We build service robots for hotels, clinics, showrooms and offices, and sell them through dealers. Dealers are asking for a reception robot with screens that greets visitors, leads them through the building and shows advertising on the way.

1. Volume is 3,600 a year. It is a middle-priced product: cost matters, but it stands in entrance halls and must look finished.
2. It needs a 27 inch advertising screen in portrait and a 10.1 inch touchscreen as its face, with the touchscreen's centre 1,000 to 1,350 mm above the floor. It must hear and speak to a visitor.
3. It travels in a 700 mm aisle and turns on the spot within a 750 mm circle. Height is 1,500 mm at most and mass 50 kg at most.
4. It drives at 1.2 m/s, climbs 1:12 ramps and crosses 10 mm door sills.
5. It carries 10 kg of brochures or parcels.
6. It works 8 hours on a charge at an average of 60 W, then recharges overnight by itself. Our dock gives 29.4 V, 4 A through two sprung contacts, one 27 mm above the other and centred 103 mm above the floor, with an infrared beacon between them.
7. From full speed on a level floor it stops within 0.5 m, at a stop button or where the floor ends ahead.
8. A 150 N knock on the head, on a shoulder or on the stop button does no damage.
9. Use is indoors, 0 to 40 °C. Covers round the battery and power electronics must be of V-0 grade.
10. Battery, drives, boards and screens can be changed on site with hand tools.
11. Accessories need a USB-A socket and a 12 V outlet.
12. We have our own assembly hall, sheet metal shop, machining and paint line. Regular suppliers do plastics, castings, extrusions, rubber, springs, wood, glass, wiring and circuit boards.

The designer's answer:

**What decides the design**

Three cases size the structure: turning within 750 mm, keeping grip on sills and ramps, and a 150 N knock 1.3 m above the floor. I take 43 kg for the robot and 53 kg loaded, or 422 N and 520 N.

**1. Turning circle: drives near the middle**

Two drive wheels steer by their speed difference, with four casters near the corners. The axle lies 26 mm behind the middle of the base's length. The furthest front corner then swings at 332 mm, a circle of 665 mm. With the drives 130 mm further back, the same corner would swing at 441 mm and need 883 mm.

**2. Grip: sprung drive wheels**

With six fixed wheels, front casters on a 10 mm sill would lift the axle about 5 mm and the drives would spin. So each wheel hangs on a swing arm, with the axle 110 mm and the spring 165 mm from the pivot.
- The spring is 75.5 mm long free and 57.5 mm fitted, at 2.9 N/mm: 52 N, or 52 × 165/110 = 78 N at the wheel.
- With the 2.8 kg hub motor's own weight, each wheel presses with about 105 N. The pair carries half the empty weight.
- Travel is 9.8 mm each way, between a steel droop stop and a rubber buffer.

**3. Torque: hub motors without gears**

- Ramp, loaded: 520 × 0.083 + 10 N rolling = 53 N, or 2.2 N·m a wheel.
- Sill: a 63 mm caster needs a push of 1.07 times its load to climb 10 mm. The rear pair, the heavier one, carries about 107 N when the robot is empty, so 115 N, or 4.7 N·m a wheel; grip at a friction of 0.7 is 147 N. With half the payload on that pair it is 167 N, or 6.9 N·m a wheel: within the motor's peak. Driving forward also presses the wheels down through their trailing arms, by 62/110 of the push, so the grip grows from 147 N to as much as 240 N.
- Quick stop at 2 m/s², loaded: 106 N, or 4.4 N·m a wheel. Braking relieves the wheels in the same way and leaves about 105 N of grip; with 10 N of rolling resistance that is just enough.

A 165 mm hub motor rated at 5 N·m, 12 N·m peak, covers all three. A geared motor in line with the wheel would have to share the 72 mm between battery and wheel with the 38 mm arm.

**4. Holding screen and head: a portal**

The panel is 356 mm wide and its case 393 mm. Two slim uprights beside it give 454 mm overall, inside the 494 mm base. A single mast behind the screen would add its own depth over the deck, and 150 N on the case's edge would twist it with 29 N·m.

Each upright has a 20 × 50 mm core of 6063-T6.
- Head knock: 150 N × 1.11 m / 2 = 83 N·m a core, about 13 MPa at the tapped lower end.
- Shoulder knock, with the cores as plain cantilevers: 150 N × 0.763 m / 2 = 57 N·m, about 20 MPa.

The head stands on a bent S355 bracket, 64 × 5 mm. The knock puts 43 N·m on it, or 192 MPa across its bolt holes. At 3 mm it would see about 535 MPa and yield.

**5. Load path past the covers**

A 4 mm steel pan carries drives and battery. It hangs under two caster beams. Steel posts on the beams carry the upper plate and the portal's die-cast feet. Shell, collar and upright covers only dress this frame.

The deck is ribbed ABS on 15 screw wells, eight of them on steel posts. If one rib with its 40 mm strip of skin carried 100 N alone over 193 mm, it would see about 32 MPa; the cross ribs share this.

**6. Seeing people, stairs and the dock**

- A lidar looks through a 22 mm slot round the nose, and a depth camera sits above it.
- Two range sensors meet the floor about 570 mm ahead of the front casters. Stopping takes 1.2²/(2 × 2) = 0.36 m, plus 0.06 m for 50 ms of delay.
- Two sensors look down 77 mm behind the rear casters. Reverse is held to 0.15 m/s, which stops in 13 mm.
- The tail has two nickel-plated brass contacts at the dock's heights, with the beacon sensor between them. Brass sleeves carry the screws' clamping force, so the plastic cannot creep and loosen the joint.

**7. Energy and stopping**

A 25.9 V, 30 Ah pack holds 777 Wh, or 13 hours at 60 W when new and full. With 20 Ah it would be 8.6 hours, and less than 8 once the pack had lost 7 % of its capacity. The 42 cells of 5 Ah, 21 × 70 mm each, make up about 2.9 kg of the pack's 4 kg. At 4 A it refills in about 7.5 hours.

There are two stop buttons, one on the back of the neck and one 1.1 m up on the left shoulder, beside the face: with the first alone, someone in front would have to reach round. Either calls the driver's quick stop at once; about a second later two relays in series cut the drives. Either relay alone is enough.

**8. Cables**

Each core has a 12 × 22 mm duct. Power and the stop loop climb the left one, data the right. Two couplers on the bridge let the head come off with its tails, once the video lead is unplugged from the scaler. Motor leads have a loop for the suspension, and the cable holes in upper plate, feet and bridge have grommets or soft bushes.

**9. Long plastic beside metal**

The upright covers are about 735 mm long and grow more than the aluminium behind them. They are fixed near the foot and slotted above, and end in a 2.4 mm shadow gap with tongues behind it.

**Making, at 3,600 a year**

- Covers: injection moulded with draft; V0 grades round the base, plain ABS and PC-ABS above.
- Pan, plates, beams, rails and brackets: laser cut and bent, since this volume does not carry press tools for so many shapes.
- Swing arms and portal feet: die cast, open below. The axle's seat is milled parallel to the reamed pivot, so the wheels track straight.
- Cores, axle clamps and heat sink: sawn from extrusions.
- Pins, posts, stops and spring seats: turned.
- Mat, pads, tape and gasket: die cut; the mat is printed as well.
- Bought: hub motors, casters, pack, driver, computer, screens, sensors, cameras, speakers, buttons and fasteners.

**Assembly and service**

1. Fit pivot brackets and floor sensors to the pan, then the beams with casters and posts.
2. Add drives, battery straps with plug, lidar, dock inset and bottom rim.
3. Add the upper plate with its boards, then the uprights with their leads.
4. Lower the shell over the uprights; add collar, upright covers, deck and mat.
5. Fit bridge, cap with the second stop button, head, shoulders, large screen and face. The battery goes in last, from below.

The deck halves open the boards. The pan drops with both drives once its leads are unplugged and eight M5 screws are out. The face comes off after four side screws, and the large screen opens from behind.

**Check against the brief**

The model that follows lacks the changes asked for below, and they hold up its release.

- Screens: met; the touchscreen's centre is at 1,183 mm, between 1,000 and 1,350. Hearing and speech: to be tested.
- Aisle, circle, height: met at 494 of 700, 665 of 750 and 1,322 of 1,500 mm. Mass: met at 43 of 50 kg, to be weighed.
- Speed: met, 139 rpm on 165 mm wheels; the motor's 150 W at 5 N·m mean 286 rpm. Ramp: met, with 2.2 of 5 N·m; at its foot, where the wheels hang 7.2 mm lower on 6.5 N/mm, grip is 0.7 × 2 × (105 − 7.2 × 6.5) = 81 N against 53 N. Sill: met forwards by calculation, also with the full load, and to be tested; missed in reverse from a standstill, for lack of grip. Its route must therefore have it turn round and cross forwards, which the control software has still to ensure.
- Payload: to be tested, also for creep of the ribs under a lasting load. ABS would not bear 32 MPa for long, so the cross ribs' share is to be worked out first; if it is too small, ribs must be added, as the leads 1 mm below them leave no room for deeper ones. The front deck is no step for an adult. The mat carries a printed mark against stepping on it.
- Running time: met with a new pack, if the 60 W average holds: 25.9 × 30 × 0.9/60 = 11.7 hours against 8, with an estimated tenth left unfilled behind the diodes. Not shown for an aged pack: with a quarter of its capacity lost, 8.7 hours are too close for an estimate, and the charge it really takes is to be measured. Recharge: met on time at about 7.5 hours plus the taper at the end, with 16 hours free after a day's 8; docking by itself, and how full the pack gets behind the two charging diodes, are to be tested.
- Stopping: met on the level when empty, 0.36 m at the button and 0.42 m at an edge, against 0.5 m. With the full load it isn't shown: 106 N of 115 N leaves little room for an assumed friction, so grip is to be measured on the smoothest floors. Loaded and downhill on 1:12, braking needs about 149 N against 115 N from grip and rolling resistance, so it runs longer. Downhill a tilt sensor on the control board holds it to 0.8 m/s: at (115 − 49)/60 = 1.1 m/s² it stops in 0.29 m, plus 0.04 m for the delay, even with ballast up to 50 kg.
- Knocks: cores (20 of about 170 MPa) and neck bracket (192 of 355 MPa) hold by calculation; posts, feet, bridge, head case, outer covers and the housings of both stop buttons are to be tested. Missed as a lasting push, which tips the robot over.
- Temperature: to be tested, above all the computer and the large screen at 40 °C.
- V-0: met by the choice of materials. The small camera window is of clear V-0 polycarbonate, as acrylic would miss the grade; the uprights' foot covers, which close the deck's notches, are of V-0 ABS, and the deck mat is of V-0 rubber. The enclosure as a whole is to be tested.
- Service: met, but the robot must be raised or laid down to change the battery or a drive, and the shell comes off only after the large screen.
- Accessory sockets: met, with USB-A at 5 V, 2 A on the neck and a 12 V, 3 A jack on the display's back.
- Cost: not costed; suppliers' prices at 3,600 a year are to be asked for before release.
- Finished look: to be judged on the first mouldings.

Weak spots, and what must change:
- A steady push of about 103 × 348/1190 = 30 N on the face lifts the front casters, and less does so after reversing. A push held at about 422 × 170/1190 = 60 N, or 45 N after reversing, tips the robot over, so it can withstand 150 N only as a short knock; how short is to be worked out. Base and caster spacing must grow as far as the 750 mm circle allows, with ballast in the pan within 50 kg, and so must the drives' travel, of which a ramp's foot already takes 178 × 170/348/12 = 7.2 mm; the push it then bears, and the grip, are to be worked out.
- There is no parking brake. With the drives cut by the stop button it may creep on a ramp, at an estimated 0.1 m/s or less; with the main switch off it rolls freely. Each hub motor needs a spring-applied brake with hand release, for 1.5 × 49 × 0.0825/2 = 3.0 N·m with the ballast and half as much again in reserve; its room, with the arm 3 mm from the wheel, and its holding current are to be checked.
- There is no bumper and no lidar to the rear. A contact edge on the tail must call the quick stop, and leave the dock's face free, or docking would trip it. Its length depends on the dock's width, which the buyer has to name, and its section must yield by more than the 13 mm that a stop in reverse takes; both are to be worked out.

design.py (build123d, millimetres) builds the pieces and their assembly, and ends with product, the parts list, where each made piece names the folder of its shop programs. Its other words: bodies: what moves as one, the first standing still; joins: how the copies of a body hold; joints: a tree, each at 0 in the pose drawn; stops: copies that meet at the end of a range; rolls: how it runs on the floor; springs: their two ends; cables: drawn only; order: each copy with the way it comes from, and how far; show: about six seconds of the product at work; along: threaded on before the wire is fixed; carries: the load of its use; yearly: how many are made in a year; spec: the ratings, loads, sizes and flows of such a product; drives: what moves each axis; tools: tool points with their payload. Part 1 of 4:

FILE: design.py
"""Reception robot with a 27 inch display and a 10.1 inch head, on a two-wheel differential chassis."""

import functools
import math

from build123d import *


SIDES = (1, -1)

# ---- Base covers
DECK_Z, SKIRT_Z, WALL, THIN_WALL, SEAM = 240, 30, 3, 2.5, 0.4
FRONT_CORNER, REAR_CORNER, CORNER_R, END_R = (158, -165), (154, 153), 72, 950  # plan at the deck
UPPER_DRAFT, SKIRT_DRAFT, SKIRT_OUT = 1.5, 3.8, 17
BAND_LOW = [(-203, 82), (-188, 88), (-176, 110), (-158, 148), (-140, 186), (-120, 203), (-95, 207), (-66, 207), (-6, 133)]  # chamfer band, (y, z)
BAND_HIGH = [(-198, 106), (-186, 112), (-171, 140), (-159, 170), (-146, 202), (-128, 216), (-100, 220), (-57, 220), (-3, 147)]
SLOT_Z, SLOT_END = (139, 161), (-181, -172)  # lidar slot: floor and roof, and where each ends
EYE_Y, EYE_Z, EYE_TILT, EYE_WINDOW = -240, 224.5, 15, (76, 19)  # depth camera window
RECESS_Z, RECESS_TOP, RECESS_FLOOR = 209, 71, 55
COLLAR_Z, COLLAR_KNEE, COLLAR_HEEL = 151, (-55, 228), 0
LIP_FROM, LIP_H, LIP_T, LIP_PLAY, HORN_TONGUE = 10, 10, 1.6, 0.3, (-15, 25, 8)  # the collar laps behind the shell and the outer covers
LIGHT_HALF, LIGHT_H = 125, 11
DOCK_Z, DOCK_OPENING, DOCK_FLOOR = 103, (96, 43), 236
SWITCH_X, SWITCH_Z, SWITCH_HOLE = -100, 99, 16.6  # the main switch sits in the skirt, clear of the dock
MAT_T, MAT_NOTCH = 1.5, (182, -64, 84)  # the mat's printed mark against stepping on the front deck is not drawn
DECK_TOP = DECK_Z - MAT_T
LEDGE_Z = DECK_TOP - WALL
LEDGE_END, RIB_T, DECK_RIB, DECK_RIB_PITCH = -190, 1.6, (15, 1.8), 40
RIM_Z, RIM_OUT, RIM_LIP, RIM_PLAY = (23, 35), 13.2, 16, 0.7
RIM_HOLE = 5.2  # the M4 screws leave the moulding room to shrink and grow on the pan
SHELL_WELLS = [(115, -210), (-115, -210)]
DECK_SEAM, DECK_NOTCH, DECK_LAP = 45, (191, -63), 9  # the deck is in two halves under its mat
CORNER_WELL_X, FRONT_RIB_HALF = 170, 188
TAIL_POST_X, TAIL_POST_Y, FLANK_WELL_X, SEAM_WELL_Y = (22, 110), 193, 182, 58  # the rear deck's wells stand round the motor driver
COLLAR_BOSS, LIGHT_BOSS = (163, 208, 203), (100, 218, 171)
LIGHT_BOARD = (220, 24)

# ---- Chassis
PAN_Z, PAN_T, PAN_OUT = 26, 4, 10
PAN_TOP = PAN_Z + PAN_T
PLATE_Z, PLATE_T, SMALL_T = 180, 2, 2  # SMALL_T: sheet of the small brackets and panes
PLATE_TOP = PLATE_Z + PLATE_T
WHEEL_D, WHEEL_W, TRACK, AXLE_Y, AXLE_D, AXLE_FLATS = 165, 46, 390, 20, 16, 14
ARM_X, PIVOT_Z, ARM_REACH, SPRING_REACH = 150, 62, 110, 165
PIVOT_Y, AXLE_RISE = AXLE_Y - ARM_REACH, WHEEL_D / 2 - PIVOT_Z
ARM_TOP = AXLE_RISE - AXLE_FLATS / 2
ARM_W, ARM_RIM, ARM_ENDS, ARM_DECK, ARM_FACE, CAST_DRAFT = 38, -12, (-15, 187), 4, 18, 1.5
PIN_D, PIN_PLAY, BUSH_D, BUSH_L, BUSH_TIGHT, EAR_IN, EAR_T, EAR_PITCH = 10, 0.04, 12, 6, 0.08, 19.5, 3, (18, 26)
BUSH_BORE = PIN_D + BUSH_TIGHT + 0.04  # as sold: pressed in, the bush closes to E10 and runs free on the pin
SPOT_FACE_D, DOWEL, DOWEL_HOLES = 20, (4, 8), (3.98, 4.03)  # the dowels are tight in the pan and slide in the pivot bracket
DOWEL_FLOAT = 0.5  # each way: the rear dowel places the bracket, and the front one squares it in a slot
PIN_HALF, CLIP_X, CLIP_GROOVE = 26.5, 23, (8, 1.1)  # groove for a DIN 6799 size 8 clip
CLAMP_L, CLAMP_W, CLAMP_H, CLAMP_PITCH, CLAMP_GAP = 48, 30, 29, 34, 0.5
AXLE_SEAT, RIDGE_H, RIDGE_T, RIDGE_STOCK = AXLE_D + 0.04, 9, 4, 0.5  # the milled seat between two ridges sets the wheel's direction
STOP_D, STOP_H, GUIDE_D, GUIDE_L = 20, 26, 10, 80
SEAT_D, SEAT_T, SEAT_BORE, SPIGOT_D, SPIGOT_L, BUFFER = 28, 3, 10.2, 18, 30, (17.5, 9.5, 12)
SEAT_Z = PAN_TOP + STOP_H + GUIDE_L - SEAT_T
# 2.9 N/mm and 52 N as fitted: the drive wheels carry half of the weight, for grip. The spring is all but spent at the droop stop,
# so a body that is pushed off its front casters meets a growing force and does not swing through
SPRING_WIRE, SPRING_D, SPRING_COILS, SPRING_FREE, SPRING_FITTED = 2.2, 24, 8, 75.5, SEAT_Z - PIVOT_Z - ARM_TOP
CASTER_X, CASTER_Y, CASTER_H, CASTER_D, CASTER_TRAIL, CASTER_PITCH = 160, (-180, 168), 84, 63, 22, 46
CASTER_ROOM = CASTER_TRAIL + CASTER_D / 2 + 4  # pan and rim keep this radius free round each swivel
BEAM_T, BEAM_HALF, BEAM_CORNER, BEAM_W, BEAM_LEG, BEAM_FOOT, BEAM_LIP = 3, 222, 196, 82, 95, 64, 17
BEAM_TOP = CASTER_H + BEAM_T
POST_D, POST_IN, POST_TAP, POST_DRILL, POST_L, CHAMFER = 16, 27, 20, 24, PLATE_Z - BEAM_TOP, 0.5  # the posts stand on the caster beams
POST_Y = (CASTER_Y[0] + POST_IN, CASTER_Y[1] - POST_IN)
DECK_POST_D, DECK_POST_X, DECK_POST_TAP, DECK_POST_DRILL = 12, 60, 10, 13  # they take the decks' load past the upper plate
FRONT_WELLS = [(s * x, POST_Y[0]) for x in (DECK_POST_X, CORNER_WELL_X) for s in (1, -1)]
TAIL_POSTS = [(s * x, y) for x, y in [(TAIL_POST_X[1], POST_Y[1]), *[(x, TAIL_POST_Y) for x in TAIL_POST_X]] for s in SIDES]
REAR_PLATE_WELLS = [(s * FLANK_WELL_X, y) for y in (POST_Y[1], SEAM_WELL_Y) for s in SIDES] + [(0, SEAM_WELL_Y)]
REAR_WELLS = TAIL_POSTS + REAR_PLATE_WELLS
REAR_RIBS = {TAIL_POST_X[0]: 228, 66: 226, TAIL_POST_X[1]: 222, 146: 217, FLANK_WELL_X: 209}  # x, and the y at which each ends
REAR_CROSS_RIBS = {SEAM_WELL_Y: 196, 100: 216, POST_Y[1]: 216, 167: 214, TAIL_POST_Y: 203}  # y, and half its length
CLIFF_AT, CLIFF, CLIFF_PITCH, CLIFF_WINDOW = (111, 223), (28, 12, 10), 20, 10  # at the tail, looking down
# The step sensors look ahead, down and outward through the lidar slot, and meet the floor 570 ahead of the front casters and 85 outside them
STEP_AT, STEP_DIP, STEP_SPLAY, STEP, STEP_PITCH = (170, -173, 170.5), 17, 8, (28, 15, 16), 36
STEP_TAB, STEP_RELIEF, STEP_WINDOW = (46, 6), 3, (34, 56)  # the tab's width and its length below the screws; the window in the lidar roof
BEAM_BOLTS = [(x, y) for x in (70, -70) for y in (54, -54)]
BEAM_MOUNTS = [(x, y) for x in (46, -46) for y in (-2, -24)]
TRAY_LEGS, ROOF_BOSSES, TRAY_BACK = [(85, 24), (-85, 24)], [(150, -161), (-150, -161), (0, -161)], -170
LIDAR_Y, LIDAR_Z, LIDAR_PITCH = -210, 106, 43
BATTERY, BATTERY_Y, CRADLE_T, PAD_T, PAD_GAP, BATTERY_PLAY = (200, 160, 90), -5, 2, 6, 4, 0.5
BATTERY_Z, CRADLE_PITCH = PAN_Z, (226, 56)
STRAP_Y, STRAP_W, STRAP_BOLT, PAD_L = (55, -55), 40, 115, 96
PACK_PLUG_X, PACK_PLUG, PACK_PLUG_PITCH, PACK_PLUG_T = -72, (24, 16), 34, 3  # the pack rises into a plug on the rear strap
PACK_NOSE, PACK_PIN_D, PACK_PIN_PITCH = (16, 9, 8), 3.5, 7.2
RIM_BOLTS = [(s * x, y) for s in (1, -1) for x, y in ((70, -252.5), (233, -90), (230.5, 110), (70, 240))]
DRIVER_AT, DRIVER, DRIVER_PITCH = (0, 140), (150, 97, 31), (142, 60)
POWER_AT, POWER_BOARD, CONTROL_AT, CONTROL_BOARD, BOARD_T, BOARD_EDGE, STANDOFF = (-55, -60), (200, 140), (108, -55), (100, 80), 1.6, 5, 10
POWER_PLUGS = {"battery": (-57, 54), "dock": (-80, 57), "drive": (39, 55), "switch": (-66, -4), "stop": (93, 8), "link": (93, -25), "armed": (-42, -62), "outlet": (-12, -62), "display": (15, -62), "head": (42, -62)}
CONTROL_PLUGS = {"link": (-44, -2), "bus": (-24, 34), "light": (6, 34), "dock": (26, 34), "head": (44, 8), "lidar": (-28, -34),
                 "left step": (-8, -34), "right step": (6, -34), "left cliff": (-10, 34), "right cliff": (44, 22)}
LIGHT_PLUG, DRIVE_FUSE = (-80, -4), (-44, 33)
GROMMETS, GROMMET_D = [(112, 52), (-112, 52), (-142, 165), (85, -122)], 38  # the motors' plugs pass their bore of 32
EYE_BOLTS, EYE_PITCH, EYE_BACK = [(20, -194), (-20, -194)], 45, 29
DOCK_BOSS, DOCK_STANDOFF, CONTACT, CONTACT_Z, CONTACT_PITCH = 59, 8, (72, 11, 2.5), 13.5, 58
SLEEVE, SLEEVE_PLAY, CONTACT_WASHER, SPRING_WASHER = (6, 3), 0.1, (9, 0.8), (7, 0.6)  # diameter and thickness, along each contact's screw

# ---- Portal: x across, v to the rear, w up along the lean
LEAN, PORTAL_Y = 8, -9
INNER_X, OUTER_X, HALF_DEPTH = 198, 227, 46
LOW_SEAM, HIGH_SEAM, FOOT_FLARE = 33, 770, 6
COVER_LAP, COVER_LAP_ROOT, COVER_LAP_PLAY, OUTER_LAP_HALF, INNER_LAP_FROM = 8, 2, 0.7, 40, 33  # tongues behind the upper seam
CORE_X, CORE, CORE_ENDS, CORE_PORT, CORE_VOID, CORE_R = 211.5, (20, 50), (-28, 796), 18, (12, 22), (2, 3)
COVER_V, FOOT_SCREW_W, COVER_SCREW_W, FRONT_SCREW = 19, 22, 55, (216, 26)
WELL_V, WELL_W, WELL_DEPTH, WELL_D = 33, (145, 440, 735), 8, 8.5
FOOT_W, FOOT_PAD, FOOT_SEAT = 24, 12, 6
FOOT_HOLE, FOOT_HOLE_Z = (12.2, 18.2, 4.6), 28.5  # cable way, with 2 degrees of draft
SHOULDER_CORNER, SHOULDER_PEAK = 824, (127, 884)
SHOULDER_STOP = (160, 5)  # the second stop button, on the left shoulder: how far out, and v
CRADLE_FLOOR, CRADLE_X, CRADLE_BACK, CHIN_V = 796, (92, 119), -36, -57
FRONT_ARCH = [(INNER_X, 798, 12), (125, 807, 25), (80, 780, 30)]
REAR_ARCH = [(INNER_X, 802, 12), (120, 814, 25), (78, 797, 30)]
VENT_W, VENT, VENT_SCOOP = 867, (130, 2.5), (0.8, 14)
BRIDGE_T, BRIDGE_HALF, BRIDGE_DROP, TAB_X, TAB_W, CAP_BOSS = 3, 31, 38, (60, 150), 772, (190, -14)
DUCT_HOLE, DROP_X, DROP_D, SADDLE_AT = (15, 20), 100, 32, (-145, -4)  # cable ways in the bridge: up from the cores, down to the display
COUPLER_AT, COUPLER_L, COUPLER_H = (140, 17), 36, 11  # in-line connectors between the uprights' leads and the head's
BRIDGE_TOP = CORE_ENDS[1] + BRIDGE_T
SCREEN, SCREEN_W, CASE_W, CASE_HALF, BEZEL_V, BACK_V, BACK_T = (336, 598), 429, (119, 740), 196.5, -37, 37, 2
PANEL, PANEL_BACK, PANEL_BOLT, PANEL_BOLT_W = (356, 612), -20, 165, (240, 620)
RAIL_T, RAIL_ENDS, RAIL_BOLT_W, BEZEL_BOSS_W, FILLER_BOSS_W = 1.5, (126, 777), (180, 350, 540, 715), (205, 400, 660), 752
EDGE_X, BACK_SCREW_W, JACK_AT = 187, (160, 440, 768), (-34, 756)
HATCH, HATCH_W, HATCH_PITCH = (110, 44), 764, 98
HATCH_WINDOW = (86, 34)
SCALER_W, SCALER_PITCH = 620, (120, 60)

# ---- Head: x across, y into the head, z up its face
HEAD_LEAN, HEAD_V, HEAD_W = 15, -94, 943
HEAD, HEAD_R, HEAD_DEPTH, HEAD_RIM, CROWN_RISE = (188, 280), 38, 50, 1.2, 12
GLASS_T, TAPE_T, GLASS_ROOM, FACE_T = 1, 1, 1, 4
GLASS_SEAT = GLASS_T + TAPE_T
FRAME_T, MAGNET, MAGNETS, MAGNET_CUP = 1, (12, 3), [(80, 100), (-80, 100)], (15, 1.5)
FACE_SCREW_Y, FACE_SCREW_Z, HEAD_WALL = 28, (-55, -74), 3.3
FACE_LAP = (7, 11)
CROWN_WINDOW, TONGUE = (6, 119), (134, 131)  # where the floor opens under the crown, and what stays of it
FACE, FACE_Z, FACE_CAMERA, LENS_HOLE = (136, 218), -4, (-47, 123), 5
GRILLE, GRILLE_AT, GRILLE_PITCH, GRILLE_SLOT, GRILLE_RING = (28, 72), (28, 39), 4.6, 2.2, 22
CHIN_VENT_AT, CHIN_VENT, CHIN_VENT_PITCH = (37, 29), (4, 10), 6.5
NECK_DEPTH, STOP_Z, POWER_Z = 140, -4, 39
NECK_ROWS = [(-58, -69, 66, 47, 30), (6, 28, 66, 47, 30), (21, 52, 73, 54, 33), (101, 99.5, 73, 54, 33), (106, 104.5, 69, 50, 30)]  # height and half width at root and rear, corner radius
HUMP_REAR, SKY_Y, MIC_CIRCLE, USB_Y, USB_Z = (121, 127.5, 124), 76, 70, 58, -25
NECK_WINDOW = (69, -66)
BRACKET_DEPTH, BRACKET_T, BRACKET_W, BRACKET_TOP = 85, 5, 64, 48
HEAD_WELLS = [(x, z) for x in (22, -22) for z in (-28, 36)]
HEAD_RIB_T, HEAD_RIB_H, HEAD_RIB_Z, HEAD_RIB_STEP = 2.3, (12, 21), 87, (46, 56)
NECK_BOLTS = [(x, v) for x in (22, -22) for v in (-5, 14)]
NECK_BOSSES, NECK_BOSS_OUT = [(0, 121), (68, -98), (-68, -98)], 7
COMPUTER_Z, COMPUTER_PITCH, BOSS_Y, SPEAKER_X, SPEAKER_PITCH, CAMERA_Y, CAMERA_PITCH = -85, (92, 64), 38.5, 82, 82, 9, 28
FINS, FIN_T, FIN_PITCH, FAN, FAN_PITCH, CHIP_H, ANTENNA_AT = 11, 1.6, 6.4, (40, 10), 32, 2, (42, 98)
SINK = ((FINS - 1) * FIN_PITCH + FIN_T, 44, 12)

# ---- Holes
CLEAR = {2.5: 2.9, 3: 3.4, 4: 4.5, 5: 5.5, 6: 6.6, 8: 9}
CLINCH = {2.5: (4.2, 6.3, 1.5), 4: (5.4, 7.9, 2), 5: (6.4, 8.7, 2)}  # hole, body and height of a self-clinching nut
M4_CORE, M6_CORE, M8_CORE, M8_CLOSE = 3.3, 5, 6.8, 8.4
FLOAT = 2  # each way, in the slots that take up the scatter of long mouldings and of the portal's width
PILOT, PC_PILOT, PILOT_DEPTH, BOSS_D = 2.3, 2.5, 12, 6.4  # for 2.9 mm thread-forming screws

UP, DOWN = (Align.CENTER, Align.CENTER, Align.MIN), (Align.CENTER, Align.CENTER, Align.MAX)
CUT = Mode.SUBTRACT
X, Y, Z = Vector(1, 0, 0), Vector(0, 1, 0), Vector(0, 0, 1)


def sin(degrees):
    return math.sin(math.radians(degrees))


def cos(degrees):
    return math.cos(math.radians(degrees))


def tan(degrees):
    return math.tan(math.radians(degrees))


PORTAL = Location((0, PORTAL_Y, DECK_Z), (-LEAN, 0, 0))
HEAD_ON_PORTAL = Location((0, HEAD_V, HEAD_W), (LEAN - HEAD_LEAN, 0, 0))
FACE_FRAME = PORTAL * HEAD_ON_PORTAL
NECK = Location((FACE_FRAME * Pos(0, HEAD_DEPTH, 0)).position)
HEAD_ON_NECK = NECK.inverse() * FACE_FRAME
EYE = Location((0, EYE_Y, EYE_Z), (-EYE_TILT, 0, 0))
GAZE = Location(EYE.position)  # the depth camera stands level behind its slanted window, and sees the floor from 0.35 m ahead
DOCK = Location((0, DOCK_FLOOR, DOCK_Z))
HALF_TURN = Rot(0, 0, 180)
STEP_SITES = [Location((s * STEP_AT[0], STEP_AT[1], 0), (0, 0, s * STEP_SPLAY)) for s in SIDES]
STEP_SEATS = [site * Location((0, 0, STEP_AT[2]), (90 + STEP_DIP, 0, 0)) for site in STEP_SITES]  # z runs along the beam


# ---- Sketches and features that many pieces share
def facing(point, direction):
    """A place whose z axis points along direction."""
    return Location(Plane(origin=point, z_dir=direction))


def across(y):
    """The x-z plane at depth y, looking to the front."""
    return Plane.XZ.offset(-y)


def shape(corners):
    """A polygon from (x, y) or (x, y, radius) corners."""
    area = sum(a[0] * b[1] - a[1] * b[0] for a, b in zip(corners, corners[1:] + corners[:1]))
    with BuildSketch() as sketch:
        Polygon(*[c[:2] for c in corners[:: 1 if area > 0 else -1]], align=None)
        for x, y, radius in (c for c in corners if len(c) == 3):
            fillet(sketch.vertices().sort_by_distance((x, y, 0))[0], radius)
    return sketch.sketch.face()


def both_sides(corners):
    """The corners of a right half, followed by their mirror images."""
    return corners + [(-c[0], *c[1:]) for c in reversed(corners)]


def oblong(width, height, radius=0, at=(0, 0)):
    """A rectangle with round corners, or a slot if the radius is half its height."""
    with BuildSketch() as sketch:
        with Locations(at):
            if 2 * radius >= min(width, height):
                SlotOverall(max(width, height), min(width, height), rotation=90 * (height > width))
            elif radius:
                RectangleRounded(width, height, radius)
            else:
                Rectangle(width, height)
    return sketch.sketch.face()


def folded(points, thickness, inside=1.0):
    """The section of a bent sheet about its middle line; the inside radius is given in thicknesses."""
    with BuildSketch() as sketch:
        with BuildLine():
            FilletPolyline(*points, radius=(inside + 0.5) * thickness)
        trace(line_width=thickness)
    return sketch.sketch.face()


def grid(pitch, at=(0, 0)):
    return [(at[0] + a * pitch[0] / 2, at[1] + b * pitch[1] / 2) for a in SIDES for b in SIDES]


def board_holes(size, at=(0, 0)):
    return grid((size[0] - 2 * BOARD_EDGE, size[1] - 2 * BOARD_EDGE), at)


def pegs(places, d, length, draft=0.0, mode=Mode.ADD):
    """Round bosses or holes that start d across at each place and run along its z axis, widening by draft."""
    with Locations(*places):
        if draft:
            Cone(d / 2, d / 2 + length * tan(draft), length, align=UP, mode=mode)
        else:
            Cylinder(d / 2, length, align=UP, mode=mode)


def holes(places, d, depth):
    pegs(places, d, depth, mode=CUT)


def slots(places, way, d, depth, play=FLOAT):
    """Holes that let a screw float by play each way along way."""
    for place in places:
        extrude(Plane(place.position, x_dir=way, z_dir=Plane(place).z_dir) * oblong(d + 2 * play, d, d), amount=depth, mode=CUT)


def countersinks(places, d):
    """For ISO 10642 heads."""
    pegs(places, 2.24 * d, 0.62 * d, -45, CUT)


def screw_bosses(places, length, pilot=PILOT):
    """Cored bosses for thread-forming screws, from their tip to the wall; long ones are cored from behind as well."""
    pegs(places, BOSS_D, length + 0.5, 0.55)
    pegs(places, pilot, length if length < 16 else PILOT_DEPTH, -0.55, CUT)
    if length >= 16:
        pegs(boss_hollows(places), 3.6, length - PILOT_DEPTH + 2, 0.55, CUT)


def boss_hollows(places):
    return [place * Pos(0, 0, PILOT_DEPTH + 1.5) for place in places]


def block(x, y, z, mode=Mode.ADD):
    with Locations((sum(x) / 2, sum(y) / 2, sum(z) / 2)):
        Box(abs(x[1] - x[0]), abs(y[1] - y[0]), abs(z[1] - z[0]), mode=mode)


def rib(place, length, height, thickness=RIB_T, mode=Mode.ADD):
    """A drafted rib that stands on the place, along its x axis."""
    extrude(place * oblong(length, thickness), amount=height, taper=0.6, mode=mode)


def at_z(points, z, direction=Z):
    return [facing((x, y, z), direction) for x, y in points]


def at_y(points, y, direction=Y):
    return [facing((x, y, z), direction) for x, z in points]


def at_x(points, x, direction=X):
    return [facing((x, y, z), direction) for y, z in points]


def side_view(v, w):
    """(y, z) of a point of the portal."""
    return PORTAL_Y + v * cos(LEAN) + w * sin(LEAN), DECK_Z - v * sin(LEAN) + w * cos(LEAN)


# ---- Base covers
NOSE_TURN, TAIL_TURN = (math.degrees(math.asin(x / (END_R - CORNER_R))) for x, _ in (FRONT_CORNER, REAR_CORNER))
FLANK_TURN = math.degrees(math.atan2(FRONT_CORNER[0] - REAR_CORNER[0], REAR_CORNER[1] - FRONT_CORNER[1]))
PLAN_ARCS = [  # the right half of the plan: centre, radius, first and last direction
    ((0, FRONT_CORNER[1] + (END_R - CORNER_R) * cos(NOSE_TURN)), END_R, -90, NOSE_TURN - 90),
    (FRONT_CORNER, CORNER_R, NOSE_TURN - 90, FLANK_TURN),
    (REAR_CORNER, CORNER_R, FLANK_TURN, 90 - TAIL_TURN),
    ((0, REAR_CORNER[1] - (END_R - CORNER_R) * cos(TAIL_TURN)), END_R, 90 - TAIL_TURN, 90),
]


def upper_out(z):
    return (DECK_Z - z) * tan(UPPER_DRAFT)


def skirt_out(z):
    return SKIRT_OUT - (z - SKIRT_Z) * tan(SKIRT_DRAFT)


def on_tail(x, z):
    """A place on the skirt's tail that looks out of it."""
    (_, y), radius = PLAN_ARCS[-1][0], END_R + skirt_out(z)
    ahead = math.sqrt(radius**2 - x**2)
    return facing((x, y + ahead, z), (x, ahead, radius * tan(SKIRT_DRAFT)))


SWITCH_PLACE = on_tail(SWITCH_X, SWITCH_Z)


def on_arc(arc, part, out=0.0, side=1):
    (x, y), radius, first, last = arc
    angle = first + part * (last - first)
    return Vector(side * (x + (radius + out) * cos(angle)), y + (radius + out) * sin(angle))


def plan(out, z=0):
    """The base's outline, out beyond that of the deck."""
    nose, front, rear, tail = PLAN_ARCS
    with BuildSketch(Plane.XY.offset(z)) as sketch:
        with BuildLine():
            ThreePointArc(on_arc(nose, 1, out, -1), on_arc(nose, 0, out), on_arc(nose, 1, out))
            ThreePointArc(on_arc(tail, 0, out), on_arc(tail, 1, out), on_arc(tail, 0, out, -1))
            for side in SIDES:
                Line(on_arc(front, 1, out, side), on_arc(rear, 0, out, side))
                for corner in (front, rear):
                    ThreePointArc(*[on_arc(corner, part, out, side) for part in (0, 0.5, 1)])
        make_face()
    return sketch.sketch.face()


def band_height(table, y):
    """The height of an edge of the chamfer band, eased round its corners."""
    def straight(y):
        y = min(max(y, table[0][0]), table[-1][0])
        return next(a[1] + (b[1] - a[1]) * (y - a[0]) / (b[0] - a[0]) for a, b in zip(table, table[1:]) if y <= b[0])
    return sum(straight(y + step) for step in range(-8, 9, 2)) / 9


def hoop(lift):
    """A closed curve round the base; lift(y) gives how far it lies beyond the deck's outline, and how high."""
    nose, front, rear, tail = PLAN_ARCS
    ahead = [(nose, k / 6) for k in range(6)] + [(front, k / 10) for k in range(10)]
    behind = [(rear, k / 7) for k in range(7)] + [(tail, k / 6) for k in range(7)]
    start, end, normal = on_arc(front, 1), on_arc(rear, 0), Vector(cos(FLANK_TURN), sin(FLANK_TURN))
    flank = [(start + (end - start) * (k / 32), normal) for k in (*range(20), 20, 23, 26, 29)]
    arcs = [[(on_arc(a, t), on_arc(a, t, 1) - on_arc(a, t)) for a, t in part] for part in (ahead, behind)]
    half = arcs[0] + flank + arcs[1]
    stations = half + [(Vector(-p.X, p.Y), Vector(-n.X, n.Y)) for p, n in half[-2:0:-1]]
    run = [0]
    for (a, _), (b, _) in zip(stations, stations[1:] + stations[:1]):
        run.append(run[-1] + (b - a).length)
    points = [p + n * out + Z * z for p, n in stations for out, z in [lift(p.Y)]]
    curve, ends = Edge.make_spline(points, periodic=True, parameters=run), [6, 16, 26, 36, 40, 47]
    ends += [len(points) - k for k in reversed(ends)]
    patches = []
    for first, last in zip([ends[-1] - len(points)] + ends, ends):
        span, along = zip(*[(points[k], run[k] if k >= 0 else run[k - 1] - run[-1]) for k in range(first, last + 1)])
        leads = [curve.tangent_at(p) for p in (span[0], span[-1])]
        patches.append(Edge.make_spline(list(span), tangents=[t / math.hypot(t.X, t.Y) for t in leads], parameters=[a - along[0] for a in along], scale=False))
    return Wire(patches)


def on_band(y, part, wall):
    """A point of the chamfer band, from its lower edge at part 0 to its upper at 1."""
    low, high = band_height(BAND_LOW, y), band_height(BAND_HIGH, y)
    return skirt_out(low) + part * (upper_out(high) - skirt_out(low)) - wall, low + part * (high - low)


def base_body(wall, bottom, top):
    """Skirt, chamfer band and upper body in one, wall inside the outer face."""
    hoops = [lambda y: (40, 0), lambda y: on_band(y, -0.4, wall), lambda y: on_band(y, 1.4, wall), lambda y: (-20, DECK_Z + 10)]
    with BuildPart() as part:
        add(Solid.extrude_taper(plan(skirt_out(bottom) - wall, bottom), Z * (top - 5 - bottom), SKIRT_DRAFT))
        add(Solid.make_loft([hoop(lift) for lift in hoops], ruled=True), mode=Mode.INTERSECT)
        add(upper_body(wall, bottom + 5, top))
    return part.part


def upper_body(wall, bottom, top):
    return Solid.extrude_taper(plan(upper_out(bottom) - wall, bottom), Z * (top - bottom), UPPER_DRAFT)


def eye_recess(wall):
    """The splayed recess for the depth camera, grown by wall."""
    low = RECESS_Z - EYE_Z
    mouth = shape(both_sides([(RECESS_FLOOR - 1.5 + wall, low - 1.5 - wall, 6 + wall), (RECESS_TOP + 12 + wall, 34)]))
    back = shape(both_sides([(RECESS_FLOOR - 10 + wall, low + 2.5 - wall, 6 + wall), (RECESS_TOP - 9 + wall, 34)]))
    return Solid.make_loft([(Pos(0, EYE_Y - 18, EYE_Z) * (Plane.XZ * mouth)).outer_wire(), (EYE * (across(wall) * back)).outer_wire()])


def eye_notch(gap):
    """What deck and mat leave free round the recess."""
    return shape(both_sides([(RECESS_TOP + 7 + gap, EYE_Y - 20), (RECESS_TOP - 13 + gap, EYE_Y + 7.5 + gap, 4)]))


def collar_draft(y):
    """The collar narrows slightly towards the tail"""
    return (240 - y) * tan(0.55)


def collar_edge(gap):
    """Side view of the seam between collar and shell, from the deck down and to the tail."""
    knee_y, knee_z = COLLAR_KNEE
    return [(knee_y - 0.4 - gap, DECK_Z + 1), (knee_y - gap, knee_z - gap / 2, 14 + gap), (COLLAR_HEEL - gap / 2, COLLAR_Z - collar_draft(COLLAR_HEEL) - gap, 18 + gap), (300, COLLAR_Z - collar_draft(300) - gap)]


def wells(points, top, mode=Mode.ADD):
    """Drafted posts from a cover down to the upper plate, or their hollows."""
    if mode == Mode.ADD:
        pegs(at_z(points, PLATE_TOP), 14, top - PLATE_TOP, 1)
    else:
        pegs(at_z(points, PLATE_TOP + THIN_WALL), 9.5, top - PLATE_TOP, 1, CUT)
        holes(at_z(points, PLATE_Z), CLEAR[4], 6)


@functools.cache
def shell_skin():
    with BuildPart() as part:
        add(base_body(0, SKIRT_Z, DECK_Z))
        add(eye_recess(0), mode=CUT)
        extrude(Plane.YZ * shape(collar_edge(SEAM) + [(300, DECK_Z + 1)]), amount=300, both=True, mode=CUT)
        seat = (plan(-WALL) - eye_notch(0)).face()
        extrude(Pos(0, 0, LEDGE_Z) * seat, amount=10, mode=CUT)
        opening = (plan(-WALL - 1) & oblong(600, 600, at=(0, LEDGE_END + 300))).face()
        extrude(Pos(0, 0, LEDGE_Z - WALL) * opening, amount=10, mode=CUT)
        wells(SHELL_WELLS, LEDGE_Z, CUT)
    return part.part


@functools.cache
def shell_room():
    with BuildPart() as part:
        add(base_body(WALL, SKIRT_Z - 1, LEDGE_Z - THIN_WALL))
        block((-48, 48), (EYE_Y + 4, LEDGE_END + 5), (LEDGE_Z - 4, LEDGE_Z + 0.2))  # room for the depth camera
        add(eye_recess(WALL), mode=CUT)
        pegs(at_z(SHELL_WELLS, PLATE_TOP), 14, LEDGE_Z - PLATE_TOP, 1, CUT)
    return part.part


@functools.cache
def shell_openings():
    """Lidar slot, depth camera window, dock opening and the main switch's hole: each is drawn by a slide."""
    floor, roof = SLOT_Z
    slot = shape([(-300, floor - 1.2), (SLOT_END[0], floor), (SLOT_END[1], roof), (-300, roof + 1.2)])
    return [
        Solid.extrude(Plane.YZ.offset(-260) * slot, X * 520),
        Solid.extrude_taper(across(-300) * oblong(EYE_WINDOW[0] + 1.4, EYE_WINDOW[1] + 1.4, 11, (0, EYE_Z)), Y * 68, 0.7),
        Solid.extrude_taper(across(300) * oblong(DOCK_OPENING[0] + 1.2, DOCK_OPENING[1] + 1.2, 6, (0, DOCK_Z)), Y * -64, 0.7),
        Solid.make_cone(SWITCH_HOLE / 2, SWITCH_HOLE / 2 + 0.7, 56, Plane((SWITCH_PLACE * Pos(0, 0, -WALL / 2)).position - Y * 4, z_dir=Y)),
    ]


def make_base_shell():
    with BuildPart() as part:
        add(shell_skin())
        add(shell_room(), mode=CUT)
        add(shell_openings(), mode=CUT)
    return part.part


COLLAR_BOSSES = [(s * COLLAR_BOSS[0], COLLAR_BOSS[2]) for s in SIDES]
LIGHT_BOSSES = [(s * LIGHT_BOSS[0], LIGHT_BOSS[2]) for s in SIDES]


def collar_side():
    top, corner = LOW_SEAM - SEAM / 2, side_view(HALF_DEPTH, 8.5)[0]
    return [side_view(-HALF_DEPTH, top)] + collar_edge(0) + [(300, DECK_Z + collar_draft(300)), (corner, DECK_Z + collar_draft(corner), 10), side_view(HALF_DEPTH, top)]


def collar_lip():
    """It runs round behind the shell's edge, so that the two walls hold each other flush."""
    ends = (LIP_FROM, 300)
    edge = [(y, COLLAR_Z - collar_draft(y)) for y in ends]
    top, bottom = [(y, z + THIN_WALL) for y, z in reversed(edge)], [(y, COLLAR_Z - LIP_H + collar_draft(y)) for y in ends]
    with BuildPart() as part:
        for wall, side in ((WALL - 1, edge + top), (WALL + LIP_PLAY, bottom + top)):
            add(upper_body(wall, COLLAR_Z - 15, COLLAR_Z + 15) & Solid.extrude(Plane.YZ.offset(-300) * shape(side), X * 600))
        add(upper_body(WALL + LIP_PLAY + LIP_T, COLLAR_Z - 16, COLLAR_Z + 16), mode=CUT)
    return part.part


HORN_ROOT = LOW_SEAM - 4


def tongue_face(v):
    """The inner face of the horn's tongue, just clear of the core."""
    return CORE_X + CORE[0] / 2 + 0.2 + (HORN_TONGUE[1] - v) * tan(0.55)


def horn_tongue(side):
    """It stands up between the core and the outer cover, which hold the tip of the collar's arm both ways."""
    first, last, height = HORN_TONGUE
    rear = HALF_DEPTH - THIN_WALL - 1
    root = [(tongue_face(first), first), (tongue_face(rear), rear), (SPLIT_X + 1, rear), (SPLIT_X + 1, first)]
    blade = [(tongue_face(first), first), (tongue_face(last), last), (tongue_face(last) + 1.7, last), (tongue_face(first) + 1.7, first)]
    with BuildPart() as part:
        for corners, top in ((root, LOW_SEAM - SEAM / 2), (blade, LOW_SEAM + height)):
            extrude(PORTAL * Pos(0, 0, HORN_ROOT) * shape([(side * x, v) for x, v in corners]), amount=top - HORN_ROOT)
    return part.part


def make_rear_collar():
    with BuildPart() as part:
        add(upper_body(0, COLLAR_Z - 5, DECK_Z + 50))
        add(upper_body(WALL, COLLAR_Z - 6, DECK_Z + 51), mode=CUT)
        extrude(Plane.YZ * shape(collar_side()), amount=300, both=True, mode=Mode.INTERSECT)
        add([collar_lip(), *[horn_tongue(side) for side in SIDES]])
        extrude(across(260) * oblong(2 * LIGHT_HALF + 0.6, 2 * LIGHT_H + 0.6, 1, (0, COLLAR_Z)), amount=45, taper=0.55, mode=CUT)
        screw_bosses(at_y(COLLAR_BOSSES, COLLAR_BOSS[1]), 15)
        screw_bosses(at_y(LIGHT_BOSSES, LIGHT_BOSS[1]), 15)
    return part.part


def make_light_diffuser():
    low, high = COLLAR_Z, COLLAR_Z + LIGHT_H - 0.2
    with BuildPart() as part:
        add(upper_body(1.2, low, high))
        add(upper_body(WALL + 0.1, low, high + 5))  # the lip that is bonded behind the collar
        add(upper_body(WALL + 2.2, low - 1, high + 6), mode=CUT)
        extrude(Pos(0, 250, low) * oblong(2 * LIGHT_HALF - 2, 100), amount=20, taper=1, mode=Mode.INTERSECT)
    return part.part


DECK_WELLS = FRONT_WELLS + REAR_WELLS


def deck_half(outline, cross_ribs, long_ribs, start, posts):
    """A ribbed half of the deck on its screw wells. The long ribs run from start to their ends."""
    height, thickness = DECK_RIB
    with BuildPart() as part:
        extrude(Pos(0, 0, LEDGE_Z) * outline, amount=WALL)
        for y, half in cross_ribs.items():
            rib(Location((0, y, LEDGE_Z), (180, 0, 0)), 2 * half, height, thickness)
        for x, end in long_ribs.items():
            for side in SIDES:
                rib(Location((side * x, (start + end) / 2, LEDGE_Z), (180, 0, 90)), abs(end - start), height - 0.5, thickness)
        wells(posts, LEDGE_Z)
        wells(posts, DECK_TOP, CUT)
    return part.part


def make_front_deck():
    """It lifts out past the uprights, and opens the boards, the fuse and the depth camera."""
    x, y = DECK_NOTCH
    with BuildSketch() as outline:
        add(plan(-WALL - 1))
        add(eye_notch(0.5), mode=CUT)
        add(shape(both_sides([(300, -300), (300, y), (x, y, 8), (x, DECK_SEAM - SEAM)])), mode=Mode.INTERSECT)
    cross_ribs = dict.fromkeys((-180, POST_Y[0], -105, -60, -15, 30), FRONT_RIB_HALF)
    long_ribs = dict.fromkeys([(k + 0.5) * DECK_RIB_PITCH for k in range(4)] + [CORNER_WELL_X], -185)
    return deck_half(outline.sketch.face(), cross_ribs, long_ribs, DECK_SEAM - DECK_LAP - 2, FRONT_WELLS)


def make_rear_deck():
    """It opens the motor driver and the collar's screws; its ledge carries the front half. Six of its wells stand on posts, so that it bears a step."""
    with BuildPart() as part:
        add(deck_half((plan(-WALL - 1) & oblong(600, 600, at=(0, DECK_SEAM + SEAM + 300))).face(), REAR_CROSS_RIBS, REAR_RIBS, DECK_SEAM - DECK_LAP + 1, REAR_WELLS))
        block((-185, 185), (DECK_SEAM - DECK_LAP, DECK_SEAM + 3), (LEDGE_Z - THIN_WALL, LEDGE_Z))
    return part.part


def make_deck_mat():
    x, front, rear = MAT_NOTCH
    with BuildPart() as part:
        with BuildSketch():
            add(plan(-WALL - 0.5))
            add(eye_notch(0.5), mode=CUT)
            for side in SIDES:
                add(oblong(100, rear - front, 10, (side * (x + 50), (front + rear) / 2)), mode=CUT)
        extrude(amount=MAT_T)
    return part.part


def make_bottom_rim():
    """The shell stands on its lip, and is centred by the wall above."""
    low, high = RIM_Z
    lip = SKIRT_Z - THIN_WALL
    with BuildPart() as part:
        extrude(plan(RIM_LIP, lip), amount=THIN_WALL)
        extrude(plan(RIM_OUT, lip), amount=low - lip, taper=2)
        extrude(plan(RIM_OUT, SKIRT_Z), amount=high - SKIRT_Z, taper=4)
        loft([plan(PAN_OUT + RIM_PLAY, PAN_Z), plan(PAN_OUT + RIM_PLAY + 0.2, high + 1)], mode=CUT)
        extrude(plan(-1, low), amount=high - low, mode=CUT)
        holes(at_z(CASTERS, low), 2 * CASTER_ROOM, PAN_Z - low)  # its flange clears the swivelling casters
        holes(at_z(RIM_BOLTS, low), RIM_HOLE, PAN_Z - low)
    return part.part


def make_eye_window():
    with BuildPart() as part:
        extrude(oblong(EYE_WINDOW[0] + 6, EYE_WINDOW[1] + 3, 11), amount=SMALL_T)
    return part.part


TRAY_WELLS = [(x, CASTER_Y[0] + y) for x, y in TRAY_LEGS]


def slot_plan(out, rear):
    """Floor or roof of the lidar slot; its rear edge is notched round the posts."""
    x, y, half = CORE_X - POST_D, POST_Y[0] - POST_D / 2 - 2, DECK_POST_D / 2 + 2
    notch = [(DECK_POST_X + half, rear), (DECK_POST_X + half, y, 3), (DECK_POST_X - half, y, 3), (DECK_POST_X - half, rear)]
    return (plan(out) & shape(both_sides([(300, -300), (300, y), (x, y, 3), (x, rear), *notch]))).face()


def make_lidar_tray():
    """Floor and back of the lidar slot."""
    floor, roof = SLOT_Z
    inside = upper_out(roof) - WALL - 0.5
    with BuildPart() as part:
        extrude(Pos(0, 0, floor) * slot_plan(inside, TRAY_BACK + 26), amount=-THIN_WALL)
        rib(Pos(0, TRAY_BACK + THIN_WALL / 2, floor), 2 * (FRONT_CORNER[0] + CORNER_R + inside) - 1, roof - floor, THIN_WALL)
        screw_bosses(at_z(ROOF_BOSSES, roof, -Z), roof - floor)
        pegs(at_z(TRAY_WELLS, BEAM_TOP), 14, floor - BEAM_TOP - 1, 1)
        pegs(at_z(TRAY_WELLS, BEAM_TOP + THIN_WALL), 9.5, floor - BEAM_TOP, 1, CUT)
        holes(at_z(TRAY_WELLS, BEAM_TOP), CLEAR[3], THIN_WALL)
        holes(at_z([(0, LIDAR_Y)], floor - WALL), 50, WALL)
    return part.part


def make_lidar_roof():
    with BuildPart() as part:
        extrude(slot_plan(upper_out(SLOT_Z[1] + SMALL_T) - WALL - 0.5, TRAY_BACK + 17), amount=SMALL_T)
        holes(at_z(ROOF_BOSSES, 0), CLEAR[3], SMALL_T)
        for site in STEP_SITES:
            extrude(site * oblong(*STEP_WINDOW, 6, (0, 3 - STEP_WINDOW[1] / 2)), amount=SMALL_T, mode=CUT)
    return part.part


CONTACTS = [(0, s * CONTACT_Z) for s in SIDES]
CONTACT_BOLTS = [(x + s * CONTACT_PITCH / 2, z) for x, z in CONTACTS for s in SIDES]
DOCK_BOSSES = [(s * DOCK_BOSS, 4) for s in SIDES]


def make_dock_inset():
    """The pocket holds the two contacts, and the dock sensor between them. The contacts' screws clamp brass sleeves, which stand just proud of the wall."""
    width, height = DOCK_OPENING
    with BuildPart() as part:
        extrude(across(0) * oblong(2 * DOCK_BOSS + 16, height + 7, 5), amount=THIN_WALL)
        extrude(across(0) * oblong(width + 5.4, height + 5.4, 8), amount=-16, taper=1)
        loft([across(0) * oblong(width - 0.6, height - 0.6, 5), across(17) * oblong(width, height, 5.3)], mode=CUT)
        split(bisect_by=Plane((0, 10.3, 0), z_dir=(0, cos(SKIRT_DRAFT), sin(SKIRT_DRAFT))), keep=Keep.BOTTOM)  # the rim follows the skirt
        screw_bosses(at_y(DOCK_BOSSES, -THIN_WALL - DOCK_STANDOFF), DOCK_STANDOFF + 0.5, PC_PILOT)
        pegs(at_y(CONTACT_BOLTS, SLEEVE_PLAY - SLEEVE[1]), CONTACT_WASHER[0] + 1, 1, 30)
        holes(at_y(CONTACT_BOLTS, 0, -Y), SLEEVE[0] + 0.2, SLEEVE[1])
        holes(at_y([(0, 0)], -THIN_WALL), 12.2, THIN_WALL)  # M12 sensor
    return part.part


def make_charging_contact():
    bolts = [(s * CONTACT_PITCH / 2, 0) for s in SIDES]
    with BuildPart() as part:
        extrude(oblong(*CONTACT[:2], 6), amount=CONTACT[2])
        holes(at_z(bolts, 0), CLEAR[3], CONTACT[2])
        countersinks(at_z(bolts, CONTACT[2], -Z), 3)
    return part.part


# ---- Chassis
POSTS = [(s * CORE_X, y) for s in SIDES for y in POST_Y]
CASTERS = [(s * CASTER_X, y) for y in CASTER_Y for s in SIDES]
BEAM_FEET = [(x, row + y) for row in CASTER_Y for x, y in BEAM_BOLTS]
PIVOT_BOLTS = [bolt for s in SIDES for bolt in grid(EAR_PITCH, (s * ARM_X, PIVOT_Y))]
DOWELS = [(0, s * EAR_PITCH[1] / 2) for s in SIDES]
PAN_DOWELS = [(s * ARM_X + x, PIVOT_Y + y) for s in SIDES for x, y in DOWELS]
CLIFFS = [(s * CLIFF_AT[0], CLIFF_AT[1]) for s in SIDES]
CLIFF_BOLTS = [(x + s * CLIFF_PITCH / 2, y) for x, y in CLIFFS for s in SIDES]
CRADLE_BOLTS = grid(CRADLE_PITCH, (0, BATTERY_Y))
GUIDES = [(s * ARM_X, PIVOT_Y + SPRING_REACH) for s in SIDES]
STRAP_BOLTS = [(s * STRAP_BOLT, BATTERY_Y + y) for y in STRAP_Y for s in SIDES]
POWER_HOLES = board_holes(POWER_BOARD) + [(0, s * (POWER_BOARD[1] / 2 - BOARD_EDGE)) for s in SIDES]
BOARD_POSTS = [(POWER_AT[0] + x, POWER_AT[1] + y) for x, y in POWER_HOLES] + board_holes(CONTROL_BOARD, CONTROL_AT)
DECK_POSTS = FRONT_WELLS[:2] + TAIL_POSTS
PLATE_NUTS = SHELL_WELLS + FRONT_WELLS[2:] + REAR_PLATE_WELLS + EYE_BOLTS + grid(DRIVER_PITCH, DRIVER_AT)
BEAM_POSTS = [(s * CORE_X, POST_IN) for s in SIDES]
BEAM_DECK_POSTS = [(s * DECK_POST_X, POST_IN) for s in SIDES] + [(x, CASTER_Y[1] - y) for x, y in TAIL_POSTS]  # one beam serves nose and tail
STEP_BOLTS = [(s * STEP_PITCH / 2, 0) for s in SIDES]
STEP_TAPS = [Pos(0, 0, -PLATE_Z) * seat * place for seat in STEP_SEATS for place in at_z(STEP_BOLTS, 0, -Z)]
CASTER_BOLTS = [bolt for s in SIDES for bolt in grid((CASTER_PITCH, CASTER_PITCH), (s * CASTER_X, 0))]


def make_chassis_pan():
    """It carries both drives and the battery, and comes off downward with them after eight screws."""
    with BuildPart() as part:
        with BuildSketch():
            add(plan(PAN_OUT))
            with Locations(*CASTERS):
                Circle(CASTER_ROOM, mode=CUT)
            for side in SIDES:
                add(oblong(WHEEL_W + 8, 154, 6, (side * TRACK / 2, AXLE_Y)), mode=CUT)
            add(oblong(BATTERY[0] + 4, BATTERY[1] + 9, 8, (0, BATTERY_Y)), mode=CUT)
        extrude(amount=PAN_T)
        holes(at_z(GUIDES, 0), CLEAR[8], PAN_T)
        holes(at_z(BEAM_FEET, 0), CLEAR[5], PAN_T)
        holes(at_z(RIM_BOLTS + STRAP_BOLTS + CRADLE_BOLTS + PIVOT_BOLTS, 0), 4, PAN_T)
        holes(at_z(PAN_DOWELS, 0), DOWEL_HOLES[0], PAN_T)
        holes(at_z(CLIFFS, 0), CLIFF_WINDOW, PAN_T)
        holes(at_z(CLIFF_BOLTS, 0), 3, PAN_T)
    return part.part


def step_tab():
    """Side view of the tab that is bent down from the upper plate and carries a step sensor, and the y at which it is cut free."""
    drop, middle = PLATE_Z + PLATE_T / 2 - STEP_AT[2], PLATE_T / 2
    knee, below = middle / cos(STEP_DIP) - drop * tan(STEP_DIP), drop / cos(STEP_DIP) - middle * tan(STEP_DIP) + STEP_TAB[1]
    root = knee + 4 * PLATE_T
    return folded([(root, middle), (knee, middle), (knee + below * sin(STEP_DIP), middle - below * cos(STEP_DIP))], PLATE_T), root

def make_upper_plate():
    x, y, z = COLLAR_BOSS
    bend = y - 2 * PLATE_T
    section, root = step_tab()
    with BuildPart() as part:
        extrude(shape(both_sides([(135, -228, 10), (222, POST_Y[0] - 15, 10), (222, POST_Y[1] + 15, 10), (x + 13, bend - 10), (x + 13, bend), (x - 13, bend), (x - 13, bend - 4, 2)])), amount=PLATE_T)
        tab = folded([(bend - 2, PLATE_T / 2), (y - PLATE_T / 2, PLATE_T / 2), (y - PLATE_T / 2, z - PLATE_Z + 8)], PLATE_T)
        for side in SIDES:
            extrude(Plane.YZ.offset(side * x) * tab, amount=13, both=True)
        for site in STEP_SITES:
            extrude(site * oblong(STEP_TAB[0] + 2 * STEP_RELIEF, 100, 2, (0, root - 50)), amount=PLATE_T, mode=CUT)
            extrude(site * (Plane.YZ * section), amount=STEP_TAB[0] / 2, both=True)
        holes(STEP_TAPS, 3, PLATE_T)
        holes(at_y([(a, b - PLATE_Z) for a, b in COLLAR_BOSSES], y, -Y), CLEAR[3], PLATE_T)
        holes(at_z(POSTS, 0), CLEAR[8], PLATE_T)
        holes(at_z(DECK_POSTS, 0), CLEAR[4], PLATE_T)
        holes(at_z(GROMMETS, 0), GROMMET_D, PLATE_T)
        holes(at_z(BOARD_POSTS, 0), 4.2, PLATE_T)  # for M3 clinch standoffs
        holes(at_z(PLATE_NUTS, 0), CLINCH[4][0], PLATE_T)
    return part.part


def tapped_post(d, size, core, tapped, drilled):
    ends = [facing((0, 0, 0), Z), facing((0, 0, POST_L), -Z)]
    with BuildPart() as part:
        Cylinder(d / 2, POST_L, align=UP)
        chamfer(part.edges().filter_by(GeomType.CIRCLE), CHAMFER)
        holes(ends, size, tapped)
        holes(ends, core, drilled)
    return part.part


def make_post():
    return tapped_post(POST_D, 8, M8_CORE, POST_TAP, POST_DRILL)


def make_deck_post():
    return tapped_post(DECK_POST_D, 4, M4_CORE, DECK_POST_TAP, DECK_POST_DRILL)


def make_caster_beam():
    top, web, foot = CASTER_H + BEAM_T / 2, (BEAM_W - BEAM_T) / 2, PAN_TOP + BEAM_T / 2
    with BuildPart() as part:
        extrude(Plane.YZ * folded(both_sides([(BEAM_FOOT, foot), (web, foot), (web, top)]), BEAM_T), amount=BEAM_HALF, both=True)
        for side in SIDES:  # the wings clear the swivelling casters
            extrude(Plane.XZ * oblong(200, 100, 12, (side * (BEAM_LEG + 100), BEAM_TOP - BEAM_LIP - 50)), amount=BEAM_FOOT, both=True, mode=CUT)
            corner = [(BEAM_CORNER, -BEAM_FOOT), (BEAM_CORNER, -30), (BEAM_HALF + 1, 5), (BEAM_HALF + 1, -BEAM_FOOT)]  # and the shell's corners
            extrude(shape([(side * x, y) for x, y in corner]), amount=BEAM_TOP, mode=CUT)
        holes(at_z(BEAM_BOLTS, PAN_TOP) + at_z(CASTER_BOLTS, CASTER_H), CLINCH[5][0], BEAM_T)
        holes(at_z(BEAM_POSTS, CASTER_H), CLEAR[8], BEAM_T)
        holes(at_z(BEAM_DECK_POSTS, CASTER_H), CLEAR[4], BEAM_T)
        holes(at_z(BEAM_MOUNTS + TRAY_LEGS, CASTER_H), 3, BEAM_T)
    return part.part


def pivot_bracket_blank():
    height, ear = PIVOT_Z - PAN_TOP, EAR_IN + EAR_T / 2
    with BuildPart() as part:
        extrude(Plane.XZ * folded(both_sides([(ear, height + 14), (ear, EAR_T / 2)]), EAR_T), amount=20, both=True)
        extrude(Plane.YZ * shape(both_sides([(20, -1), (20, height + 14, 14)])), amount=30, both=True, mode=Mode.INTERSECT)
        holes(at_x([(0, height)], -30), PIN_D, 60)
        holes(at_z(grid(EAR_PITCH), 0), CLEAR[4], EAR_T)
        holes(at_z(DOWELS[:1], 0), DOWEL_HOLES[1], EAR_T)
    return part.part


def make_pivot_bracket():
    with BuildPart() as part:
        add(pivot_bracket_blank())
        slots(at_z(DOWELS[1:], 0), Y, DOWEL_HOLES[1], EAR_T, DOWEL_FLOAT)
    return part.part


CLAMP_BOLTS = [(0, ARM_REACH + s * CLAMP_PITCH / 2) for s in SIDES]
CLAMP_TAP = 19


def arm_casting():
    """The swing arm as it leaves the die: a trough about its pivot, open below. Ribs tie the clamp's bosses to each other and to the walls."""
    nose, tail = ARM_ENDS
    under, half = ARM_TOP - ARM_DECK, WALL / 2
    (_, rear), (_, front) = CLAMP_BOLTS
    with BuildPart() as part:
        extrude(Pos(0, (nose + tail) / 2, ARM_RIM) * oblong(ARM_W, tail - nose, 4), amount=ARM_TOP - ARM_RIM, taper=CAST_DRAFT)
        fillet(part.edges().group_by(Axis.Z)[-1], 1.5)
        inner = ARM_W / 2 - WALL
        pockets = [shape(both_sides([(inner - 3.5, nose + WALL, 2.5), (inner - 3.5, 12, 2.5), (inner, 18, 2.5), (inner, 55, 2.5)]))]
        pockets += [oblong(2 * inner, end - start, 2.5, (0, (start + end) / 2)) for start, end in ((58, front - half), (rear + half, tail - WALL))]
        pockets += [oblong(inner - half, CLAMP_PITCH - WALL, 2.5, (side * (inner + half) / 2, ARM_REACH)) for side in SIDES]
        for pocket in pockets:
            hollow = Solid.extrude_taper(Pos(0, 0, ARM_RIM) * pocket, Z * (under - ARM_RIM), 2)
            add(hollow.fillet(1, hollow.edges().group_by(Axis.Z)[-1]), mode=CUT)
        pegs(at_z(CLAMP_BOLTS, ARM_RIM), 10.5, under - ARM_RIM + 1, CAST_DRAFT)
        pegs(at_z(CLAMP_BOLTS, ARM_RIM), 3.4, ARM_TOP - ARM_RIM, CAST_DRAFT, CUT)
        for side in SIDES:
            ridge = oblong(CLAMP_W + 2, RIDGE_T + RIDGE_STOCK, 1, (0, ARM_REACH + side * (AXLE_D + RIDGE_T - RIDGE_STOCK) / 2))
            extrude(Pos(0, 0, ARM_TOP) * ridge, amount=RIDGE_H, taper=CAST_DRAFT)
            fillet(part.edges(Select.LAST).group_by(Axis.Z)[0], 0.6)
        extrude(Pos(0, SPRING_REACH, ARM_TOP) * oblong(GUIDE_D + 2, GUIDE_D + 6, GUIDE_D), amount=-ARM_DECK, taper=2, mode=CUT)
    return part.part


def make_swing_arm():
    with BuildPart() as part:
        add(arm_casting())
        holes([facing((s * ARM_FACE, 0, 0), X * s) for s in SIDES], SPOT_FACE_D, 3)  # spot faces for the bushes' flanges
        holes(at_x([(0, 0)], -ARM_W), BUSH_D, 2 * ARM_W)
        holes(at_z(CLAMP_BOLTS, ARM_RIM), M6_CORE, ARM_TOP - ARM_RIM)
        holes(at_z(CLAMP_BOLTS, ARM_TOP, -Z), 6, CLAMP_TAP)
        block((-ARM_W, ARM_W), (ARM_REACH - AXLE_SEAT / 2, ARM_REACH + AXLE_SEAT / 2), (ARM_TOP, ARM_TOP + RIDGE_H), CUT)
    return part.part


def clamp_section():
    """It bears on the axle's flat, clear of the arm's ridges; its M6 screws take 10 N m."""
    half, channel, legs = CLAMP_L / 2, AXLE_D / 2 + 0.2, RIDGE_H + CLAMP_GAP
    return both_sides([(channel, AXLE_FLATS), (channel, legs), (half, legs), (half, CLAMP_H - 2), (half - 2, CLAMP_H)])


def make_axle_clamp():
    with BuildPart() as part:
        extrude(Plane.YZ * shape(clamp_section()), amount=CLAMP_W / 2, both=True)
        holes(at_z([(0, s * CLAMP_PITCH / 2) for s in SIDES], 0), CLEAR[6], CLAMP_H)
    return part.part


def make_pivot_pin():
    groove_d, groove_w = CLIP_GROOVE
    with BuildPart() as part:
        Cylinder((PIN_D - PIN_PLAY) / 2, 2 * PIN_HALF)
        chamfer(part.edges().filter_by(GeomType.CIRCLE), CHAMFER)
        for side in SIDES:
            with BuildSketch(Plane.XY.offset(side * CLIP_X)):
                Circle(PIN_D)
                Circle(groove_d / 2, mode=CUT)
            extrude(amount=side * groove_w, mode=CUT)
    return part.part


def make_droop_stop():
    with BuildPart() as part:
        Cylinder(STOP_D / 2, STOP_H, align=UP)
        chamfer(part.edges().filter_by(GeomType.CIRCLE), CHAMFER)
        Hole(8 / 2)
    return part.part


def make_spring_seat():
    with BuildPart() as part:
        Cylinder(SEAT_D / 2, SEAT_T, align=UP)
        Cylinder(SPIGOT_D / 2, SPIGOT_L, align=DOWN)
        chamfer(part.edges().filter_by(GeomType.CIRCLE).sort_by(Axis.Z)[0], CHAMFER)
        Hole(SEAT_BORE / 2)
    return part.part


def make_wheel_spring():
    with BuildPart() as part:
        Cylinder(SPRING_D / 2, SPRING_FITTED, align=UP)
        Hole(SPRING_D / 2 - SPRING_WIRE)
    return part.part


def make_battery_cradle():
    """A hatch under the pan: it presses the battery into its pads and its plug, and brings it out after four screws."""
    end, half, wing = (BATTERY[1] + CRADLE_T) / 2 + BATTERY_PLAY, BATTERY[0] / 2 - 8, CRADLE_PITCH[0] / 2 + 9
    with BuildPart() as part:
        extrude(Plane.YZ * folded(both_sides([(end, 30), (end, CRADLE_T / 2)]), CRADLE_T), amount=half, both=True)
        extrude(oblong(2 * wing, CRADLE_PITCH[1] + 24, 8), amount=CRADLE_T)
        holes(at_z(grid(CRADLE_PITCH), 0), CLEAR[4], CRADLE_T)
    return part.part


STRAP_H = BATTERY_Z + BATTERY[2] + PAD_GAP + CRADLE_T - PAN_TOP


PACK_PLUG_BOLTS = [(s * PACK_PLUG_PITCH / 2, 0) for s in SIDES]
